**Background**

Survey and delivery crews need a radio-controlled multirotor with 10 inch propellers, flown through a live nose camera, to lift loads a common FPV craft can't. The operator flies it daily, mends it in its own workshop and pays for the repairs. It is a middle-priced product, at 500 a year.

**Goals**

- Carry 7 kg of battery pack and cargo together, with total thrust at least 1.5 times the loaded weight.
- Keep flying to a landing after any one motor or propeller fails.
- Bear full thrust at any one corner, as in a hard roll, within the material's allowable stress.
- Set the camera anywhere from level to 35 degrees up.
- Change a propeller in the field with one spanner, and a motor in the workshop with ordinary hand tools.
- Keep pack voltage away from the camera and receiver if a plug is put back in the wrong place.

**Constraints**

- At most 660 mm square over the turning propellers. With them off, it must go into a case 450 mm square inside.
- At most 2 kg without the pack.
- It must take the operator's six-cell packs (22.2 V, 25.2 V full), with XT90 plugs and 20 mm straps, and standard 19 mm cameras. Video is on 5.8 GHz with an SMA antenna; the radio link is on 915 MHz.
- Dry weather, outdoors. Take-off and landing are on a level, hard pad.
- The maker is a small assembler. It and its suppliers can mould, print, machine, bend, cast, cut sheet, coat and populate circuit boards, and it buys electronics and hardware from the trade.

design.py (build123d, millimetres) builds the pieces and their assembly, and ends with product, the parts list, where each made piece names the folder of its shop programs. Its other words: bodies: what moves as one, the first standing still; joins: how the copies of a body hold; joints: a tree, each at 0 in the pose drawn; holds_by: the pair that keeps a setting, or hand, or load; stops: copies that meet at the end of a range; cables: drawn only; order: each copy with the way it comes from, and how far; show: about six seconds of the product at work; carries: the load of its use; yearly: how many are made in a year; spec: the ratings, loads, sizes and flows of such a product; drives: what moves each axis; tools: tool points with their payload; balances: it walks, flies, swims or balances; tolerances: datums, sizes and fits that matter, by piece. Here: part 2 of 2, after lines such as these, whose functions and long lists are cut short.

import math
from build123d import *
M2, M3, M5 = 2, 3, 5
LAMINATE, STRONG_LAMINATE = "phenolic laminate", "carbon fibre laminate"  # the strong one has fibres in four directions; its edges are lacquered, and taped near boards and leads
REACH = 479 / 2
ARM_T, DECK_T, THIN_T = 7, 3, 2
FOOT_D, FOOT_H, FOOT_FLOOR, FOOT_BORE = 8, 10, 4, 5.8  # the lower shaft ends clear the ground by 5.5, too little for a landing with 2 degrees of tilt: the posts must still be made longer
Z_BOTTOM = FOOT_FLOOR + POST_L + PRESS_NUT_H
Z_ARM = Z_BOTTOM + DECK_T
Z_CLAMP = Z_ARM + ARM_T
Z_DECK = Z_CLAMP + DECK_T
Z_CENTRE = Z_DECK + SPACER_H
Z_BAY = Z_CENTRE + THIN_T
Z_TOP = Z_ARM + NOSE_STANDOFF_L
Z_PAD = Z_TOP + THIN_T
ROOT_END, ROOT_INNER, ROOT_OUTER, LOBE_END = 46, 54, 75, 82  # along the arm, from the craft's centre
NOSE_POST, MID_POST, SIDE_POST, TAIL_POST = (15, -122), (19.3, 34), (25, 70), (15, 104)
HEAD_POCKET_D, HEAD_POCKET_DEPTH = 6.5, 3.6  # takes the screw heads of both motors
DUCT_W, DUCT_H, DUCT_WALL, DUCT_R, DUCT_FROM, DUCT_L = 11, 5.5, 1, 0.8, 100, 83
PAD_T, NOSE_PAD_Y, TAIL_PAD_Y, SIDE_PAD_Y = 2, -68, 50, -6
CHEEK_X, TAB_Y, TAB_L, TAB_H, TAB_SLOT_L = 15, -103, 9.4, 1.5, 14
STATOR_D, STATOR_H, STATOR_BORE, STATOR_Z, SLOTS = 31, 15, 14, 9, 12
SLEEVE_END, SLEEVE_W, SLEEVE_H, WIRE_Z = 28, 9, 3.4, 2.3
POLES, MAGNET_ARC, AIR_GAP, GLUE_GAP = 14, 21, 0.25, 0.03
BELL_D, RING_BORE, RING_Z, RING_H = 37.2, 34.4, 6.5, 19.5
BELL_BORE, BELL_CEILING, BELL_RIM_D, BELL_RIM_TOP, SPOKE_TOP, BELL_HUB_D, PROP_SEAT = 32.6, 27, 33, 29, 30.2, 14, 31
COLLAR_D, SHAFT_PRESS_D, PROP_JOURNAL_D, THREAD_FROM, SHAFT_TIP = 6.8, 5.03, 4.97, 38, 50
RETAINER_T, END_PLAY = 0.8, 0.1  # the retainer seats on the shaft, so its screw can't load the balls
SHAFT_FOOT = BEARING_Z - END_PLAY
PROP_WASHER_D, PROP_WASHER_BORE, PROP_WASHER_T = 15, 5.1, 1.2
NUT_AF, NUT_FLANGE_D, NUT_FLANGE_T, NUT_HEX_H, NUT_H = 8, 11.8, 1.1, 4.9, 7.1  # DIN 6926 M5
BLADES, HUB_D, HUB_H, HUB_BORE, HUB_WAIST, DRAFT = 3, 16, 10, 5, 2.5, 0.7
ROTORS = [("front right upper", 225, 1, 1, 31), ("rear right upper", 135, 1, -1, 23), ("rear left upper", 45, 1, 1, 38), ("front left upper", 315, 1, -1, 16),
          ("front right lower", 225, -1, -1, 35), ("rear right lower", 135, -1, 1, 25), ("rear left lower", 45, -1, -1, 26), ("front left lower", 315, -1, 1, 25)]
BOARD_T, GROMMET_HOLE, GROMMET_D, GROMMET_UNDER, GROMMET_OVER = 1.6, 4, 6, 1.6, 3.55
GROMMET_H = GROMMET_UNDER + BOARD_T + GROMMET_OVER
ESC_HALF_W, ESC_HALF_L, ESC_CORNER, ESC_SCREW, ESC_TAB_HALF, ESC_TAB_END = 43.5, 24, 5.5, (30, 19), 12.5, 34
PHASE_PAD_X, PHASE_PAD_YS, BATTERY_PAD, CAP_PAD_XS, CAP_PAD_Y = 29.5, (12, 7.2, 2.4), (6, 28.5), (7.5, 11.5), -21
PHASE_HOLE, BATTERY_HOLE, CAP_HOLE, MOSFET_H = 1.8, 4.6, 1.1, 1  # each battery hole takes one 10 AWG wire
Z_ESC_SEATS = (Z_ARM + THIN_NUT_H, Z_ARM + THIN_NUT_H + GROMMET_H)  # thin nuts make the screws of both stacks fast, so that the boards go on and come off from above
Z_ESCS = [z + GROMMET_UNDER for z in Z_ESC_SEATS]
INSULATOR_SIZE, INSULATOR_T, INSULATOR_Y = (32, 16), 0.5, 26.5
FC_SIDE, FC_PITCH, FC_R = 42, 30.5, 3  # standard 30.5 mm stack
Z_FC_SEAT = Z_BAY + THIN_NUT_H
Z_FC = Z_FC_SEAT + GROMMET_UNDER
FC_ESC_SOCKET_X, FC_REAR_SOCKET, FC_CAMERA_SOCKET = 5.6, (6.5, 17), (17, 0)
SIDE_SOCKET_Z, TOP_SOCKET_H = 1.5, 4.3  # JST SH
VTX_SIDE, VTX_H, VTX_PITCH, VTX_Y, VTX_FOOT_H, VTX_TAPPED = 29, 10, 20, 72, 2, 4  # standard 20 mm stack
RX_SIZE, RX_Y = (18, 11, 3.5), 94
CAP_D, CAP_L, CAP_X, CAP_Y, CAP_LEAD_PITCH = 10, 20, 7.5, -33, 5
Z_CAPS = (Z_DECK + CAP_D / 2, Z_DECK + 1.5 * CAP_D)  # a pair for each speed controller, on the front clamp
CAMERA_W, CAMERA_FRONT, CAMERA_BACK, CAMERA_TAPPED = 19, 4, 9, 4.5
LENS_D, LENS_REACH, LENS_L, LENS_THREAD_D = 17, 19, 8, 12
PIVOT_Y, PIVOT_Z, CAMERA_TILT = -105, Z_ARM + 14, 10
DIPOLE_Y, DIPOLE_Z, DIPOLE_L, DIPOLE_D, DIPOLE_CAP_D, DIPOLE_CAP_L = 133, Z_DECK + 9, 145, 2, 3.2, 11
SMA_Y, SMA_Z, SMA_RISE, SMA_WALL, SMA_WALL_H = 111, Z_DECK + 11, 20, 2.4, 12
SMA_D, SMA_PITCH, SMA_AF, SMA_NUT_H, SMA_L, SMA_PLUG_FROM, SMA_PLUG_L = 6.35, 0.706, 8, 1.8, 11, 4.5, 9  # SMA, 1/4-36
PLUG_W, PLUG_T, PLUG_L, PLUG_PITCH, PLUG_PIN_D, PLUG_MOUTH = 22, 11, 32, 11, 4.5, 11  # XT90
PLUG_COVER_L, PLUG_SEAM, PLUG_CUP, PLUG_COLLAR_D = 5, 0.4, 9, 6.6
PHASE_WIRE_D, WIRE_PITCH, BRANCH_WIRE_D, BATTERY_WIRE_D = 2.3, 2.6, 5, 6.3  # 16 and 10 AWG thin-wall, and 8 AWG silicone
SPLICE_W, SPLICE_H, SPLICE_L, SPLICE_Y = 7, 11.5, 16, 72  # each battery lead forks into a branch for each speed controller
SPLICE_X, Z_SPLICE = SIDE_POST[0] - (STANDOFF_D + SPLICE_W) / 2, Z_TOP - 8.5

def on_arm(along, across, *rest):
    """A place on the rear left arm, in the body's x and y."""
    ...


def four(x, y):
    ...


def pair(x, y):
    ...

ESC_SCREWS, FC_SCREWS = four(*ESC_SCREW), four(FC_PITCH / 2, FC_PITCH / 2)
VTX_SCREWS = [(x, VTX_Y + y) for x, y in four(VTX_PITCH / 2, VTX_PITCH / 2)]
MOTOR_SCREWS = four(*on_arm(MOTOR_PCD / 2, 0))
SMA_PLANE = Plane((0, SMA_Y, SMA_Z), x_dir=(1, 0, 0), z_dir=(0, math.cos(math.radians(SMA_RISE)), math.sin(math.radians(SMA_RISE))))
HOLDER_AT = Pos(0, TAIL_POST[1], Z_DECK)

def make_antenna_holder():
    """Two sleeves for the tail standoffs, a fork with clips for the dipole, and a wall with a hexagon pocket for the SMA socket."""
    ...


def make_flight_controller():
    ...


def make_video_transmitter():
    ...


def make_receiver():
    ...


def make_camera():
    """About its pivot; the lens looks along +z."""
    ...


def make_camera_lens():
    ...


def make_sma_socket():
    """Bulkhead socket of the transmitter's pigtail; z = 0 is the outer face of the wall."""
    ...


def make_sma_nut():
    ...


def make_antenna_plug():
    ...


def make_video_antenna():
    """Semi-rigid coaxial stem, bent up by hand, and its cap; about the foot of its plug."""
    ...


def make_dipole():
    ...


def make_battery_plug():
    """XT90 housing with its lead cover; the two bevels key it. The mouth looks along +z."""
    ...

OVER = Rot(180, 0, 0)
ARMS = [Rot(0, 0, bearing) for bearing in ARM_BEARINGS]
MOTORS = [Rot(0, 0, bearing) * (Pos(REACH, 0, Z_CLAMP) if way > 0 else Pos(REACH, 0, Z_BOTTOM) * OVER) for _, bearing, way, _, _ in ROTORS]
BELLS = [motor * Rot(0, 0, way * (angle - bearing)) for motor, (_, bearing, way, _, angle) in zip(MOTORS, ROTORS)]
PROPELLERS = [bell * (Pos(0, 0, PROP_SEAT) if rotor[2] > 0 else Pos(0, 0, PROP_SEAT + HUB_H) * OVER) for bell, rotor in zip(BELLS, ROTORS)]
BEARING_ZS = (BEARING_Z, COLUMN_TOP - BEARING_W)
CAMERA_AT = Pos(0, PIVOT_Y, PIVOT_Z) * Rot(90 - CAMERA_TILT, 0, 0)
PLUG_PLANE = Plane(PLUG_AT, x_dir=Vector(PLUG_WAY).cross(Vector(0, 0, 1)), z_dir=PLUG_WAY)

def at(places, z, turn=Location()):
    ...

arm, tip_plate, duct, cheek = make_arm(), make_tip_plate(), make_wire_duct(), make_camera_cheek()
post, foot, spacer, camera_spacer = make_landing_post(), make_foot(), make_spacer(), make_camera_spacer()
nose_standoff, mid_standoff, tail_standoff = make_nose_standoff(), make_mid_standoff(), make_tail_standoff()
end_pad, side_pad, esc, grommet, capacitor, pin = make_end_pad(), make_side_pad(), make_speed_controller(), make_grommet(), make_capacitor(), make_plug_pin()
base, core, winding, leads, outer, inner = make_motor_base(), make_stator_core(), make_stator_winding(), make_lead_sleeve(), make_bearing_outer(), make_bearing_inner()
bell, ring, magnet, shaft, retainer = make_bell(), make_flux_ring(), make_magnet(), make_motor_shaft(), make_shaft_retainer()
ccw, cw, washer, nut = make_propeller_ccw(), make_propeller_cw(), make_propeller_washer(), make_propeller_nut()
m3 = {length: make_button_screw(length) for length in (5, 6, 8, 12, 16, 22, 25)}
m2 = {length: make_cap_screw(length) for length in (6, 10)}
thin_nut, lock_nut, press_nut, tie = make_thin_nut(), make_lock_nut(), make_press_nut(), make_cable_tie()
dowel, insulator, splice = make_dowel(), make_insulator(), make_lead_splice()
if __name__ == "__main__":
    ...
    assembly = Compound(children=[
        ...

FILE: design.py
        *[a * Pos(ROOT_OUTER, 0, Z_DECK) * m3[22] for a in ARMS],  # Post screw
        *[a * Pos(ROOT_OUTER, 0, FOOT_FLOOR) * post for a in ARMS],  # Landing post
        *[a * Pos(ROOT_OUTER, 0, 0) * foot for a in ARMS],  # Foot
        *[p * nose_standoff for p in at(pair(*NOSE_POST), Z_ARM)],  # Nose standoff
        *[p * mid_standoff for p in at(four(*MID_POST), Z_BAY)],  # Mid standoff
        *[p * tail_standoff for p in at(pair(*TAIL_POST) + pair(*SIDE_POST), Z_DECK)],  # Tail standoff
        *[p * m3[8] for p in at(pair(*NOSE_POST), Z_BOTTOM, OVER) + at(pair(*TAIL_POST) + pair(*SIDE_POST), Z_CLAMP, OVER)],  # Deck screw
        *[p * m3[6] for p in at(four(*MID_POST), Z_CENTRE, OVER)],  # Centre screw
        *[p * m3[6] for p in at(pair(*NOSE_POST), Z_PAD)],  # Nose screw
        *[p * m3[6] for p in at(four(*MID_POST), Z_PAD)],  # Top screw
        *[p * m3[6] for p in at(pair(*TAIL_POST), Z_PAD)],  # Tail screw
        *[Pos(0, y, Z_PAD) * Rot(0, 0, turn) * end_pad for y in (NOSE_PAD_Y, TAIL_PAD_Y) for turn in (0, 180)],  # End pad
        *[Pos(0, SIDE_PAD_Y, Z_PAD) * Rot(0, 0, turn) * side_pad for turn in (0, 180)],  # Side pad
        *[m * base for m in MOTORS],  # Motor base
        *[m * core for m in MOTORS],  # Stator core
        *[m * winding for m in MOTORS],  # Stator winding
        *[m * leads for m in MOTORS],  # Lead sleeve
        *[m * Pos(0, 0, z) * outer for m in MOTORS for z in BEARING_ZS],  # Bearing outer ring
        *[m * Pos(0, 0, z) * inner for m in MOTORS for z in BEARING_ZS],  # Bearing inner ring
        *[m * p * m3[8] for m, rotor in zip(MOTORS, ROTORS) for p in at(MOTOR_SCREWS, HEAD_POCKET_DEPTH - ARM_T if rotor[2] > 0 else -DECK_T, OVER)],  # Motor screw
        *[b * bell for b in BELLS],  # Bell
        *[b * Pos(0, 0, RING_Z) * ring for b in BELLS],  # Flux ring
        *[b * Rot(0, 0, 360 * k / POLES - MAGNET_ARC / 2) * Pos(0, 0, STATOR_Z) * magnet for b in BELLS for k in range(POLES)],  # Magnet
        *[b * shaft for b in BELLS],  # Motor shaft
        *[b * Pos(0, 0, SHAFT_FOOT - RETAINER_T) * retainer for b in BELLS],  # Shaft retainer
        *[b * Pos(0, 0, SHAFT_FOOT - RETAINER_T) * OVER * m3[5] for b in BELLS],  # Shaft screw
        *[p * ccw for p, rotor in zip(PROPELLERS, ROTORS) if rotor[3] > 0],  # Propeller CCW
        *[p * cw for p, rotor in zip(PROPELLERS, ROTORS) if rotor[3] < 0],  # Propeller CW
        *[b * Pos(0, 0, PROP_SEAT + HUB_H) * washer for b in BELLS],  # Propeller washer
        *[b * Pos(0, 0, PROP_SEAT + HUB_H + PROP_WASHER_T) * nut for b in BELLS],  # Propeller nut
        *[Pos(0, 0, z) * esc for z in Z_ESCS],  # Speed controller
        Pos(0, 0, Z_FC) * make_flight_controller(),  # Flight controller-1
        *[p * grommet for p in at(ESC_SCREWS, Z_ESC_SEATS[0]) + at(ESC_SCREWS, Z_ESC_SEATS[1]) + at(FC_SCREWS, Z_FC_SEAT)],  # Grommet
        *[p * m3[25] for p in at(ESC_SCREWS, Z_BOTTOM, OVER)],  # Stack screw
        *[p * m3[16] for p in at(FC_SCREWS, Z_CENTRE, OVER)],  # Controller screw
        *[p * thin_nut for p in at(FC_SCREWS, Z_BAY) + at(ESC_SCREWS, Z_ARM)],  # Controller nut
        *[p * lock_nut for p in at(ESC_SCREWS, Z_BAY) + at(FC_SCREWS, Z_FC_SEAT + GROMMET_H)],  # Stack nut
        *[p * capacitor for z in Z_CAPS for p in at(pair(CAP_X, CAP_Y), z, Rot(90, 0, 0))],  # Capacitor
        *[Pos(0, end * INSULATOR_Y, Z_ARM) * insulator for end in (1, -1)],  # Insulator
        Pos(0, VTX_Y, Z_DECK) * make_video_transmitter(),  # Video transmitter-1
        *[p * m2[6] for p in at(VTX_SCREWS, Z_CLAMP, OVER)],  # Transmitter screw
        Pos(0, RX_Y, Z_DECK) * make_receiver(),  # Receiver-1
        *[Plane((side * CHEEK_X - THIN_T / 2, 0, Z_ARM), (0, 1, 0), (1, 0, 0)).location * cheek for side in (1, -1)],  # Camera cheek
        CAMERA_AT * make_camera(),  # Camera-1
        CAMERA_AT * make_camera_lens(),  # Camera lens-1
        *[Pos(side * CAMERA_W / 2, PIVOT_Y, PIVOT_Z) * Rot(0, side * 90, 0) * camera_spacer for side in (1, -1)],  # Camera spacer
        *[Pos(side * (CHEEK_X + THIN_T / 2), PIVOT_Y, PIVOT_Z) * Rot(0, side * 90, 0) * m2[10] for side in (1, -1)],  # Camera screw
        HOLDER_AT * make_antenna_holder(),  # Antenna holder-1
        SMA_PLANE.location * make_sma_socket(),  # SMA socket-1
        SMA_PLANE.location * make_sma_nut(),  # SMA nut-1
        SMA_PLANE.offset(SMA_PLUG_FROM).location * make_antenna_plug(),  # Antenna plug-1
        SMA_PLANE.offset(SMA_PLUG_FROM).location * make_video_antenna(),  # Video antenna-1
        Pos(0, DIPOLE_Y, DIPOLE_Z) * make_dipole(),  # Dipole-1
        PLUG_PLANE.location * make_battery_plug(),  # Battery plug-1
        *[PLUG_PLANE.location * p * pin for p in at(pair(PLUG_PITCH / 2, 0), PLUG_COVER_L)],  # Plug pin
        *[p * splice for p in at(pair(SPLICE_X, SPLICE_Y), Z_SPLICE)],  # Lead splice
        *[Pos(x, y, Z_SPLICE) * Rot(0, 0, turn) * tie for (x, y), turn in zip(pair(*SIDE_POST), (0, 180))],  # Cable tie
    ])


# ---------------------------------------------------------------- wiring
def cable(diameter, finish, corners, last_body="frame"):
    """A cable along straight runs between corners, with bends of a little over three diameters."""
    points, radius = [Vector(p) for p in corners], 3.1 * diameter
    ways = [(b - a).normalized() for a, b in zip(points, points[1:])]
    through = [(points[0], ways[0])]
    for corner, before, after in zip(points[1:], ways, ways[1:]):
        reach = radius * math.tan(math.radians(before.get_angle(after)) / 2)
        through += [(corner - before * reach, before), (corner + after * reach, after)]
    through.append((points[-1], ways[-1]))
    bodies = ["frame"] * (len(through) - 1) + [last_body]
    return {"d": diameter, "finish": finish, "through": [[body, [round(v, 2) for v in p], [round(v, 3) for v in way]] for body, (p, way) in zip(bodies, through)]}


def phase_wire(bearing, way, k):
    """One of a motor's three wires: along the arm, through its duct, past the root screws and onto its pad."""
    across, lying = (1 - k) * WIRE_PITCH, PHASE_WIRE_D / 2 + 0.15
    bend, pad = (41.5 + k * WIRE_PITCH, 22 - 2 * k), (PHASE_PAD_X, PHASE_PAD_YS[k])
    if way > 0:
        run, root, end = Z_CLAMP + WIRE_Z, Z_DECK + lying, Z_ESCS[1] + BOARD_T + MOSFET_H + PHASE_WIRE_D / 2
        start, finish = [on_arm(REACH - SLEEVE_END, across, run)], [(*bend, end), (pad[0] + 3, pad[1] + 1.5, end), (*pad, end - MOSFET_H)]
    else:
        run, root = Z_ARM - WIRE_Z, Z_BOTTOM - lying - 1.1
        start = [on_arm(REACH - SLEEVE_END, across, Z_BOTTOM - WIRE_Z), on_arm(205, across, Z_BOTTOM - WIRE_Z), on_arm(192, across, run)]
        finish = [(*bend, root), (*pad, root), (*pad, Z_ESCS[0])]
    corners = [*start, on_arm(DUCT_FROM - 3, across, run), on_arm(86, across - 3.5, root), on_arm(76, across - 7.6, root), on_arm(56, across - 8, root), *finish]
    sx, sy = (math.copysign(1, f(math.radians(bearing))) for f in (math.cos, math.sin))
    return cable(PHASE_WIRE_D, "black rubber", [(sx * x, sy * y, z) for x, y, z in corners])


def battery_lead(side):
    """From its splice, between the tail standoffs and up to the plug."""
    end = PLUG_PLANE.from_local_coords((side * PLUG_PITCH / 2, 0, PLUG_COVER_L))
    spliced = [(side * SPLICE_X, SPLICE_Y + dy, Z_SPLICE) for dy in (SPLICE_L / 2, SPLICE_L / 2 + 8.5)]
    return cable(BATTERY_WIRE_D, POLE_COLOURS[side], [*spliced, (side * 2 - 0.5, 105.5, Z_SPLICE + 5), (12.5 + side * 5, 128, Z_TOP + 9), end - PLUG_PLANE.z_dir * 15, end])


def branch_lead(side, board):
    """The lower board's lead, its bare end bent into the hole, leaves aft under the upper board's tab; the upper board's stands in its hole."""
    x, y, top = side * BATTERY_PAD[0], BATTERY_PAD[1], Z_ESCS[board] + BOARD_T
    z = Z_SPLICE + (board - 0.5) * BRANCH_WIRE_D
    start = [(x, y, top), (x, y, Z_TOP - 4.5)] if board else [(x, y + dy, top + BRANCH_WIRE_D / 2) for dy in (0, 12.5)]
    return cable(BRANCH_WIRE_D, POLE_COLOURS[side], [*start, *[(side * SPLICE_X, SPLICE_Y - SPLICE_L / 2 - dy, z) for dy in (8.5, 0)]])


def capacitor_lead(side, board, k):
    x, z, end_x = side * CAP_PAD_XS[k], Z_ESCS[board] + BOARD_T + 0.6, side * (CAP_X + (k - 0.5) * CAP_LEAD_PITCH)
    return cable(1.2, POLE_COLOURS[1 - 2 * k], [(x, CAP_PAD_Y, z), (x, -25.5, z), (end_x, CAP_Y + 4, Z_CAPS[board]), (end_x, CAP_Y, Z_CAPS[board])])


POLE_COLOURS = {1: "#d8392c rubber", -1: "black rubber"}
Z_LOOM, Z_SOCKET = Z_TOP - 1.2, Z_FC + BOARD_T + TOP_SOCKET_H
# Battery rail, 22.2 V (25.2 V full): six cells in series through the XT90 plug (90 A, 180 A in bursts), which is also the isolator; the radio's arming switch stops the motors.
#   The pack is not part of the product. As on all such craft there is no fuse, since a blown one would drop it.
#   Two 8 AWG leads fork at the splices into a 10 AWG pair for each speed controller and a 24 AWG pair for the transmitter (0.5 A), soldered at both ends. Each board has a shunt, two surge diodes and two 1000 uF capacitors.
#   Motors 1 to 4: the upper board's four channels (40 A, 60 A for ten seconds); motors 5 to 8: the lower board's. Three 16 AWG wires each. No brakes or encoders: the channels read back-EMF.
#   The channels' ratings serve single motors in a manoeuvre. The flight controller adds both shunts' readings and holds the throttle to the plug's 90 A, or 180 A for ten seconds,
#   which warms the 8 AWG leads by 23 K. Each board also chops its own current at about 175 A, and a channel whose rotor stalls shuts off.
#   Each board's seven-way harness is soldered to it and plugs into the flight controller. It carries ground, four throttle signals, the board's current reading and a supply (under 1 A).
#   On the flight controller a diode for each harness joins the two supplies, and keeps an empty socket dead.
#   The transmitter's lead to the flight controller carries only ground, video and control. Its plug is five-way, so that it can't change places with the receiver's.
# 5 V rail, 2 A, from the flight controller's step-down converter: camera (three-way lead).
# 4.5 V rail, 0.25 A, from the 5 V rail or from USB, through a diode each: receiver (four-way lead) and linear regulator. USB feeds nothing else.
# 3.3 V rail, 0.6 A, from that linear regulator: processor, gyro and accelerometer, all on the board.
# Coaxial leads: transmitter to the SMA socket, receiver to the dipole.
CABLES = [
    *[phase_wire(bearing, way, k) for _, bearing, way, _, _ in ROTORS for k in range(3)],
    *[battery_lead(side) for side in (1, -1)],
    *[branch_lead(side, board) for side in (1, -1) for board in (0, 1)],
    *[cable(1.2, POLE_COLOURS[side], [(side * (SPLICE_X - 2.3), SPLICE_Y - SPLICE_L / 2, Z_SPLICE), (side * (SPLICE_X - 2.3), VTX_Y - 12.5, Z_SPLICE),
                                      (side * 7, VTX_Y - 12.5, Z_SPLICE), (side * 7, VTX_Y - 12.5, Z_DECK + VTX_H)]) for side in (1, -1)],  # the transmitter's supply
    *[capacitor_lead(side, board, k) for side in (1, -1) for board in (0, 1) for k in (0, 1)],
    *[cable(1.2, "white plastic", [(0, 2 - ESC_HALF_L, z + BOARD_T + 0.6), (side, y, z + BOARD_T + 0.6), (side * 2, y, Z_FC + BOARD_T + SIDE_SOCKET_Z),
                                   (side * FC_ESC_SOCKET_X, -FC_SIDE / 2, Z_FC + BOARD_T + SIDE_SOCKET_Z)]) for z, y, side in zip(Z_ESCS, (-31, -29), (1, -1))],
    cable(1.5, "#d8392c rubber", [(*FC_REAR_SOCKET, Z_SOCKET), (*FC_REAR_SOCKET, Z_LOOM), (1, 25, Z_LOOM), (1, VTX_Y - 12.5, Z_LOOM), (1, VTX_Y - 12.5, Z_DECK + VTX_H)]),
    cable(1.5, "#d8392c rubber", [(-FC_REAR_SOCKET[0], FC_REAR_SOCKET[1], Z_SOCKET), (-FC_REAR_SOCKET[0], FC_REAR_SOCKET[1], Z_LOOM), (-1, 25, Z_LOOM), (-1, 72, Z_LOOM),
                                  (-3, RX_Y - 3, Z_TOP - 8), (-3, RX_Y - 3, Z_DECK + RX_SIZE[2])]),
    cable(1.5, "#d8392c rubber", [(*FC_CAMERA_SOCKET, Z_SOCKET), (*FC_CAMERA_SOCKET, Z_LOOM), (10, -10, Z_LOOM), (12, -55, Z_LOOM), (12, -68, Z_BAY + 5), (2, -80, Z_BAY),
                                  (CAMERA_AT * Pos(0, 0, -CAMERA_BACK - 8)).position, (CAMERA_AT * Pos(0, 0, -CAMERA_BACK)).position], "camera"),
    cable(1.8, "black rubber", [(0, VTX_Y + VTX_SIDE / 2, Z_DECK + 6), SMA_PLANE.offset(-SMA_L - 3).origin, SMA_PLANE.offset(2 - SMA_L).origin]),
    cable(1.2, "black rubber", [(4, RX_Y + RX_SIZE[1] / 2, Z_DECK + 2), (4, 116, Z_DECK + 2), (0, 126, DIPOLE_Z), (0, DIPOLE_Y - DIPOLE_CAP_D / 2, DIPOLE_Z)]),
]


# ---------------------------------------------------------------- product
def copies(name, first, last=None):
    return [f"{name}-{n}" for n in range(first, (last or first) + 1)]

def share(name, n, each):
    """The copies that belong to the nth motor or arm."""
    return copies(name, (n - 1) * each + 1, n * each)


def propeller(n):
    hand = ROTORS[n - 1][3]
    return f"Propeller {'CCW' if hand > 0 else 'CW'}-{sum(rotor[3] == hand for rotor in ROTORS[:n])}"


def put(names, way=None, travel=30, **more):
    return {"put": names, **({"from": list(way), "travel": travel} if way else {}), **more}


def motor_steps(n):
    """Motor n, built on the bench."""
    out, back = (0, 0, ROTORS[n - 1][2]), (0, 0, -ROTORS[n - 1][2])
    rotor = [put([f"Bell-{n}"]), put([f"Motor shaft-{n}"], back), put([f"Flux ring-{n}"], back), put(share("Magnet", n, POLES), back)]
    return {"group": f"motor {n}", "steps": [
        put([f"Motor base-{n}"]),
        put([f"Bearing outer ring-{2 * n - 1}", f"Bearing inner ring-{2 * n - 1}"], back, 15), put([f"Bearing outer ring-{2 * n}", f"Bearing inner ring-{2 * n}"], out, 15),
        put([f"Stator core-{n}", f"Stator winding-{n}", f"Lead sleeve-{n}"], out),
        {"group": f"rotor {n}", "steps": rotor}, put([f"@rotor {n}"], out),
        put([f"Shaft retainer-{n}"], back, 10), put([f"Shaft screw-{n}"], back, 10)]}


def arm_steps(n):
    """Both motors of arm n, once the arm is fast in the frame."""
    lower = [put([f"Tip plate-{n}"]), motor_steps(n + 4), put([f"@motor {n + 4}"], BELOW), put(share("Motor screw", n + 4, 4), ABOVE, 15)]
    return [motor_steps(n), put([f"@motor {n}"], ABOVE), put(share("Motor screw", n, 4), BELOW, 15),
            {"group": f"lower drive {n}", "steps": lower}, put([f"@lower drive {n}"], BELOW), put(share("Tip bolt", n, 4), BELOW, 40),
            put([f"Wire duct-{n}"], ABOVE, 10), put([f"Wire duct-{n + 4}"], BELOW, 10)]


def root_steps(n):
    """The bare arm n, with its press nuts, slid over its two dowels."""
    return [{"group": f"arm {n}", "steps": [put([f"Arm-{n}"]), put(share("Tip nut", n, 4), ABOVE, 10)]}, put([f"@arm {n}"], ABOVE)]


def board_steps(board, n):
    """A board with its four grommets pulled in, lowered over its screws."""
    return [{"group": f"board {n}", "steps": [put([board]), put(share("Grommet", n, 4), BELOW, 10)]}, put([f"@board {n}"], ABOVE)]


def thread(male, d, pitch, start, end):
    return {"male": male, "d": d, "pitch": pitch, "from": list(start), "to": list(end)}


def made(folder, material, finish, **more):
    return {"folder": folder, "material": material, "finish": finish, **more}


ABOVE, BELOW, LEFT, RIGHT, AFT = (0, 0, 1), (0, 0, -1), (1, 0, 0), (-1, 0, 0), (0, 1, 0)
OUTWARD, INWARD = tuple(SMA_PLANE.z_dir), tuple(-SMA_PLANE.z_dir)
MOTOR_NUMBERS, ARM_NUMBERS = range(1, len(ROTORS) + 1), range(1, len(ARMS) + 1)
CARBON, ANODISED, ALUMINIUM = "#434448 plastic", "black anodised", "aluminium 6061-T6"
BELL_ALLOY = "aluminium 7075-T6"  # its hub grips the pressed shaft against the drag of the propeller's lock nut
HUB_MIDDLE = (BELL_CEILING + PROP_SEAT) / 2
STATOR = "wound stator 3115, 12 slots, 900 rpm/V, 25.2 V 60 A peak, with leads"
CAMERA, ANTENNA, PLUG = "FPV camera 19 x 19, 2.1 mm lens, 5 V 0.6 W", "video antenna 5.8 GHz with SMA plug", "XT90 battery plug, 90 A"
# The camera tilts until its lens meets the top plate or the bottom plate
LENS_CORNER, LENS_ANGLE = math.hypot(LENS_REACH, LENS_D / 2), math.degrees(math.atan2(LENS_D / 2, LENS_REACH))
TILT_UP = round(math.degrees(math.asin((Z_TOP - PIVOT_Z) / LENS_CORNER)) - LENS_ANGLE - CAMERA_TILT, 1)
TILT_DOWN = round(LENS_ANGLE - math.degrees(math.asin((PIVOT_Z - Z_ARM) / LENS_CORNER)) - CAMERA_TILT, 1)
TORQUE_PER_AMP, RATED_AMPS, PEAK_AMPS, TOP_RPM = 0.0106, 40, 60, 900 * 22.2
PAYLOAD_KG = 7
ARM_THRUST = 65  # both motors of one arm at their peak current, as in a roll
# Locked screws: name, what they end in, how many of that, screws in each. The standoffs' and the transmitter's screws take the same thread lock
THREAD_LOCKED = [("Shaft screw", "Motor shaft", 8, 1), ("Motor screw", "Motor base", 8, 4), ("Tip bolt", "Tip nut", 16, 1), ("Root screw", "Root nut", 4, 1),
                 ("Post screw", "Landing post", 4, 1), ("Camera screw", "Camera", 1, 2)]


def spin(turns):
    return {rotor[0]: 360 * turns * rotor[3] for rotor in ROTORS}


product = {
    "name": "Coaxial eight-rotor 10 inch FPV multirotor",
    "yearly": 500,
    "pieces": {
        **{name: made(name.lower().replace(" ", "_"), STRONG_LAMINATE, CARBON) for name in ("Arm", "Tail deck")},
        **{name: made(name.lower().replace(" ", "_"), LAMINATE, CARBON) for name in ("Tip plate", "Bottom plate", "Front clamp", "Centre plate", "Top plate", "Camera cheek")},
        **{name: made(name.lower().replace(" ", "_"), ALUMINIUM, ANODISED) for name in ("Nose standoff", "Mid standoff", "Tail standoff", "Spacer", "Landing post", "Motor base")},
        "Bell": made("bell", BELL_ALLOY, ANODISED),
        "Camera spacer": made("camera_spacer", "acetal (POM)", "black plastic"),
        "Foot": made("foot", "rubber EPDM", "black rubber"),
        "End pad": made("end_pad", "rubber", "#2a2a2b rubber"),
        "Side pad": made("side_pad", "rubber", "#2a2a2b rubber"),
        "Insulator": made("insulator", "PET", "black plastic"),
        "Wire duct": made("wire_duct", "PVC", "#303338 plastic"),
        "Antenna holder": made("antenna_holder", "PA12", "#252527 plastic"),
        "Flux ring": made("flux_ring", "mild steel S235", "#1e1e20 paint"),
        "Motor shaft": made("motor_shaft", "stainless steel 420", "stainless steel"),
        "Shaft retainer": made("shaft_retainer", "brass C360", "brass"),
        "Propeller washer": made("propeller_washer", ALUMINIUM, "aluminium"),
        "Propeller CCW": made("propeller_ccw", "PA6-GF30", "#3d4148 plastic"),
        "Propeller CW": made("propeller_cw", "PA6-GF30", "#3d4148 plastic"),
        "Speed controller": made("speed_controller", "FR4", "black plastic"),
        "Flight controller": made("flight_controller", "FR4", "black plastic"),
        "Stator core": {"bought": STATOR, "material": "electrical steel M270-35A", "finish": "#2f5a3c paint", "grams": 38},
        "Stator winding": {"bought": STATOR, "material": "copper", "finish": "copper", "grams": 17},
        "Lead sleeve": {"bought": STATOR, "material": "rubber", "finish": "black rubber", "grams": 1},
        "Magnet": {"bought": "arc magnet N52SH, 15 x 6 x 1.4", "material": "neodymium", "finish": "nickel", "grams": 0.96},
        "Bearing outer ring": {"bought": "BEARING 685"},
        "Bearing inner ring": {"bought": "BEARING 685"},
        "Propeller nut": {"bought": "flanged nylon-insert lock nut DIN 6926 M5", "material": "steel", "finish": "zinc steel", "grams": 2, "threads": [thread(False, M5, 0.8, (0, 0, 0), (0, 0, NUT_H))]},
        "Camera": {"bought": CAMERA, "material": "ABS", "finish": "black plastic", "grams": 8,
                   "threads": [thread(False, M2, 0.4, (side * CAMERA_W / 2, 0, 0), (side * (CAMERA_W / 2 - CAMERA_TAPPED), 0, 0)) for side in (1, -1)]},
        "Camera lens": {"bought": CAMERA, "material": "glass", "finish": "#10161c paint", "grams": 0.2},
        "Video transmitter": {"bought": "video transmitter 5.8 GHz, 2.5 W radiated, 7 to 36 V, with heat sink and solder pads", "material": "aluminium", "finish": "dark grey paint", "grams": 16,
                              "threads": [thread(False, M2, 0.4, (x, y - VTX_Y, 0), (x, y - VTX_Y, VTX_TAPPED)) for x, y in VTX_SCREWS]},
        "Receiver": {"bought": "radio receiver 915 MHz, 5 V 0.1 A, sleeved", "material": "FR4", "finish": "black plastic", "grams": 1.5},
        "Dipole": {"bought": "T dipole antenna 915 MHz", "material": "PVC", "finish": "black plastic", "grams": 3},
        "SMA socket": {"bought": "SMA bulkhead socket with pigtail", "material": "brass", "finish": "brass", "grams": 3,
                       "threads": [thread(True, SMA_D, SMA_PITCH, (0, 0, -SMA_WALL), (0, 0, SMA_L - SMA_WALL))]},
        "SMA nut": {"bought": "SMA nut 1/4-36", "material": "brass", "finish": "brass", "grams": 0.4, "threads": [thread(False, SMA_D, SMA_PITCH, (0, 0, 0), (0, 0, SMA_NUT_H))]},
        "Antenna plug": {"bought": ANTENNA, "material": "brass", "finish": "brass", "grams": 3,
                         "threads": [thread(False, SMA_D, SMA_PITCH, (0, 0, 0), (0, 0, SMA_L - SMA_WALL - SMA_PLUG_FROM))]},
        "Video antenna": {"bought": ANTENNA, "material": "PVC", "finish": "black plastic", "grams": 6},
        "Battery plug": {"bought": PLUG, "material": "PA6", "finish": "#e0a56a plastic", "grams": 5},
        "Plug pin": {"bought": PLUG, "material": "brass", "finish": "brass", "grams": 2.5},
        "Capacitor": {"bought": "polymer capacitor 1000 uF 35 V, 10 x 20, 12 milliohm", "material": "aluminium", "finish": "black plastic", "grams": 2.5},
        "Lead splice": {"bought": "heat-shrink solder splice, one 8 AWG to two 10 AWG wires and one 24 AWG", "material": "copper", "finish": "black rubber", "grams": 2.5},
        "Root dowel": {"bought": "ISO2338 3x12"},
        "Cable tie": {"bought": "cable tie 2.5 x 100, 80 N", "material": "PA6", "finish": "black plastic", "grams": 0.15},
        "Grommet": {"bought": "silicone board grommet M3 x 7, squeezed to 6.75", "material": "silicone", "finish": "black rubber", "grams": 0.15},
        **{name: {"bought": "CLINCH M3", "finish": "blackened steel"} for name in ("Tip nut", "Root nut")},  # the knurled kind that broaches into laminate
        **{name: {"bought": size, "finish": "blackened steel"} for name, size in {
            "Tip bolt": "ISO7380 M3x12", "Root screw": "ISO7380 M3x22", "Deck screw": "ISO7380 M3x8", "Centre screw": "ISO7380 M3x6", "Nose screw": "ISO7380 M3x6",
            "Tail screw": "ISO7380 M3x6", "Motor screw": "ISO7380 M3x8", "Shaft screw": "ISO7380 M3x5", "Controller screw": "ISO7380 M3x16", "Transmitter screw": "ISO4762 M2x6", "Camera screw": "ISO4762 M2x10"}.items()},
        "Post screw": {"bought": "ISO7380 M3x22", "finish": "zinc steel"},  # class 10.9: its nut clamps the arm, and the landing post goes on what stands out
        **{name: {"bought": size, "finish": "stainless steel"} for name, size in {
            "Top screw": "ISO7380 M3x6", "Stack screw": "ISO7380 M3x25", "Controller nut": "ISO4035 M3", "Stack nut": "ISO10511 M3"}.items()},
    },
    "bodies": {
        "frame": ["Bottom plate-1"],
        **{f"{ROTORS[n - 1][0]} rotor": [*[f"{name}-{n}" for name in ("Bell", "Flux ring", "Motor shaft", "Shaft retainer", "Shaft screw", "Propeller washer", "Propeller nut")],
                                         propeller(n), *share("Magnet", n, POLES), *share("Bearing inner ring", n, 2)] for n in MOTOR_NUMBERS},
        "camera": ["Camera-1", "Camera lens-1", *copies("Camera spacer", 1, 2), *copies("Camera screw", 1, 2)],
    },
    "joins": [
        *[[ring, f"Motor base-{n}", "press"] for n in MOTOR_NUMBERS for ring in share("Bearing outer ring", n, 2)],  # with retaining compound for when the motor is hot
        *[[f"{a}-{n}", f"{b}-{n}", how] for n in MOTOR_NUMBERS for a, b, how in (("Stator core", "Motor base", "glue"), ("Motor shaft", "Bell", "press"), ("Flux ring", "Bell", "glue"))],
        *[[screw, f"{into}-{n}", "glue"] for name, into, count, each in THREAD_LOCKED for n in range(1, count + 1) for screw in share(name, n, each)],  # medium thread lock, which a key undoes
        *[[magnet, f"Flux ring-{n}", "glue"] for n in MOTOR_NUMBERS for magnet in share("Magnet", n, POLES)],
        *[[nut, f"Arm-{n}", "press"] for n in ARM_NUMBERS for nut in share("Tip nut", n, 4)],
        *[[piece, "Bottom plate-1", "press"] for piece in copies("Root nut", 1, 8) + copies("Root dowel", 1, 8)],
        *[[f"Foot-{n}", f"Landing post-{n}", "press"] for n in ARM_NUMBERS],
        *[[f"Wire duct-{n + below}", f"Arm-{n}", "glue"] for n in ARM_NUMBERS for below in (0, 4)],  # ducts, pads, insulators and receiver are on double-sided tape
        *[[pad, "Top plate-1", "glue"] for pad in copies("End pad", 1, 4) + copies("Side pad", 1, 2)],
        *[[insulator, "Bottom plate-1", "glue"] for insulator in copies("Insulator", 1, 2)],
        *[[f"Capacitor-{n}", bed, "glue"] for n, bed in enumerate(["Front clamp-1"] * 2 + copies("Capacitor", 1, 2), 1)],  # bedded in silicone
        *[[pin, "Battery plug-1", "press"] for pin in copies("Plug pin", 1, 2)],  # moulded in by the plug's maker
        ["Camera lens-1", "Camera-1", "glue"],  # held in its barrel by the camera's maker
        ["Receiver-1", "Tail deck-1", "glue"], ["Dipole-1", "Antenna holder-1", "snap"],
        *[[f"Cable tie-{n}", held, "tie"] for n in (1, 2) for held in (f"Tail standoff-{n + 2}", f"Lead splice-{n}")],
    ],
    "joints": [
        *[{"name": rotor[0], "type": "hinge", "on": "frame", "moves": f"{rotor[0]} rotor", "at": list(motor.position), "axis": [0, 0, 1]} for rotor, motor in zip(ROTORS, MOTORS)],
        {"name": "camera tilt", "type": "hinge", "on": "frame", "moves": "camera", "at": [0, PIVOT_Y, PIVOT_Z], "axis": [-1, 0, 0], "range": [TILT_DOWN, TILT_UP],
         "holds_by": ["Camera screw-1", "Camera cheek-1"]},  # both screws are slackened to set the tilt; their lock is a nylon patch
    ],
    "stops": [{"joint": "camera tilt", "at": TILT_UP, "between": ["Camera-1", "Top plate-1"]}, {"joint": "camera tilt", "at": TILT_DOWN, "between": ["Camera-1", "Bottom plate-1"]}],
    "drives": [{"joint": ROTORS[n - 1][0], "by": [f"Stator core-{n}", share("Magnet", n, POLES)[0]], "rated": round(TORQUE_PER_AMP * RATED_AMPS, 2),
                "peak": round(TORQUE_PER_AMP * PEAK_AMPS, 2), "speed": round(TOP_RPM * 6)} for n in MOTOR_NUMBERS],
    "tools": [{"on": "Top plate-1", "at": [0, 0, Z_PAD + PAD_T], "payload_kg": PAYLOAD_KG}],
    "balances": True,
    "tolerances": {"Motor shaft": {"features": [{"at": [SHAFT_PRESS_D / 2, 0, HUB_MIDDLE], "size": "h5"}]}, "Bell": {"features": [{"at": [M5 / 2, 0, HUB_MIDDLE], "size": "H6"}]}},
    "cables": CABLES,
    "order": [
        put(["Bottom plate-1"]), put(copies("Root nut", 1, 8), BELOW, 10), put(copies("Root dowel", 1, 8), ABOVE, 15), put(copies("Insulator", 1, 2), ABOVE, 10),
        put(copies("Stack screw", 1, 4), BELOW), put(copies("Controller nut", 5, 8), ABOVE),
        *root_steps(1), *root_steps(4), put(["Front clamp-1"], ABOVE), put(["Post screw-1", "Post screw-4"], ABOVE),
        {"group": "tail", "steps": [
            put(["Tail deck-1"]), put(copies("Tail standoff", 1, 4), ABOVE), put(copies("Deck screw", 3, 6), BELOW, 15),
            put(["Video transmitter-1"], ABOVE), put(copies("Transmitter screw", 1, 4), BELOW, 15), put(["Receiver-1"], ABOVE),
            {"group": "antennas", "steps": [put(["Antenna holder-1"]), put(["SMA socket-1"], INWARD, 15), put(["SMA nut-1"], OUTWARD, 15), put(["Dipole-1"], AFT, 15)]},
            put(["@antennas"], ABOVE)]},
        *root_steps(2), *root_steps(3), put(["@tail"], ABOVE), put(copies("Post screw", 2, 3), ABOVE),
        put(copies("Landing post", 1, 4), BELOW), put(copies("Foot", 1, 4), BELOW, 15),
        *[step for n in ARM_NUMBERS for step in arm_steps(n)],
        # Each speed controller comes with its harness, its branch leads and its capacitors' leads soldered on
        *board_steps("Speed controller-1", 1), put(copies("Capacitor", 1, 2), ABOVE), *board_steps("Speed controller-2", 2), put(copies("Capacitor", 3, 4), ABOVE),
        put(copies("Lead splice", 1, 2), ABOVE), put(["Battery plug-1", *copies("Plug pin", 1, 2)], ABOVE), put(copies("Cable tie", 1, 2), in_place="tied"),
        put(copies("Spacer", 1, 4), ABOVE),
        {"group": "centre", "steps": [
            put(["Centre plate-1"]), put(copies("Controller screw", 1, 4), BELOW), put(copies("Controller nut", 1, 4), ABOVE, 20),
            *board_steps("Flight controller-1", 3), put(copies("Stack nut", 5, 8), ABOVE, 15), put(copies("Mid standoff", 1, 4), ABOVE), put(copies("Centre screw", 1, 4), BELOW, 15)]},
        put(["@centre"], ABOVE), put(copies("Root screw", 1, 4), ABOVE), put(copies("Stack nut", 1, 4), ABOVE, 15),
        put(copies("Nose standoff", 1, 2), ABOVE), put(copies("Deck screw", 1, 2), BELOW, 15),
        {"group": "nose", "steps": [
            put(["Camera-1", "Camera lens-1"]),
            *[put([f"{name}-{n}"], way, 15) for n, way in ((1, LEFT), (2, RIGHT)) for name in ("Camera spacer", "Camera cheek", "Camera screw")]]},
        put(["@nose"], ABOVE, 40),
        put(["Top plate-1"], ABOVE), put(copies("Nose screw", 1, 2) + copies("Top screw", 1, 4) + copies("Tail screw", 1, 2), ABOVE, 15), put(copies("End pad", 1, 4) + copies("Side pad", 1, 2), ABOVE, 10),
        put(["Antenna plug-1", "Video antenna-1"], OUTWARD, 8),
        *[put([name], (0, 0, ROTORS[n - 1][2]), 25) for n in MOTOR_NUMBERS for name in (propeller(n), f"Propeller washer-{n}", f"Propeller nut-{n}")],
    ],
    "show": [{"move": {"camera tilt": 25}, "seconds": 1}, {"move": spin(1), "seconds": 1.5}, {"move": spin(9), "seconds": 3, "steady": True}, {"move": {**spin(10), "camera tilt": 0}, "seconds": 1}],
    "carries": [{"on": copies("End pad", 1, 4) + copies("Side pad", 1, 2), "newtons": round(9.81 * PAYLOAD_KG)}],
    "spec": {"grams": 1610, "volts": 22.2,
             "loads": [{"on": f"Motor base-{n}", "newtons": ARM_THRUST, "way": [0, 0, 1]} for n in (3, 1)]},  # a rear and a front arm; the others mirror them
}
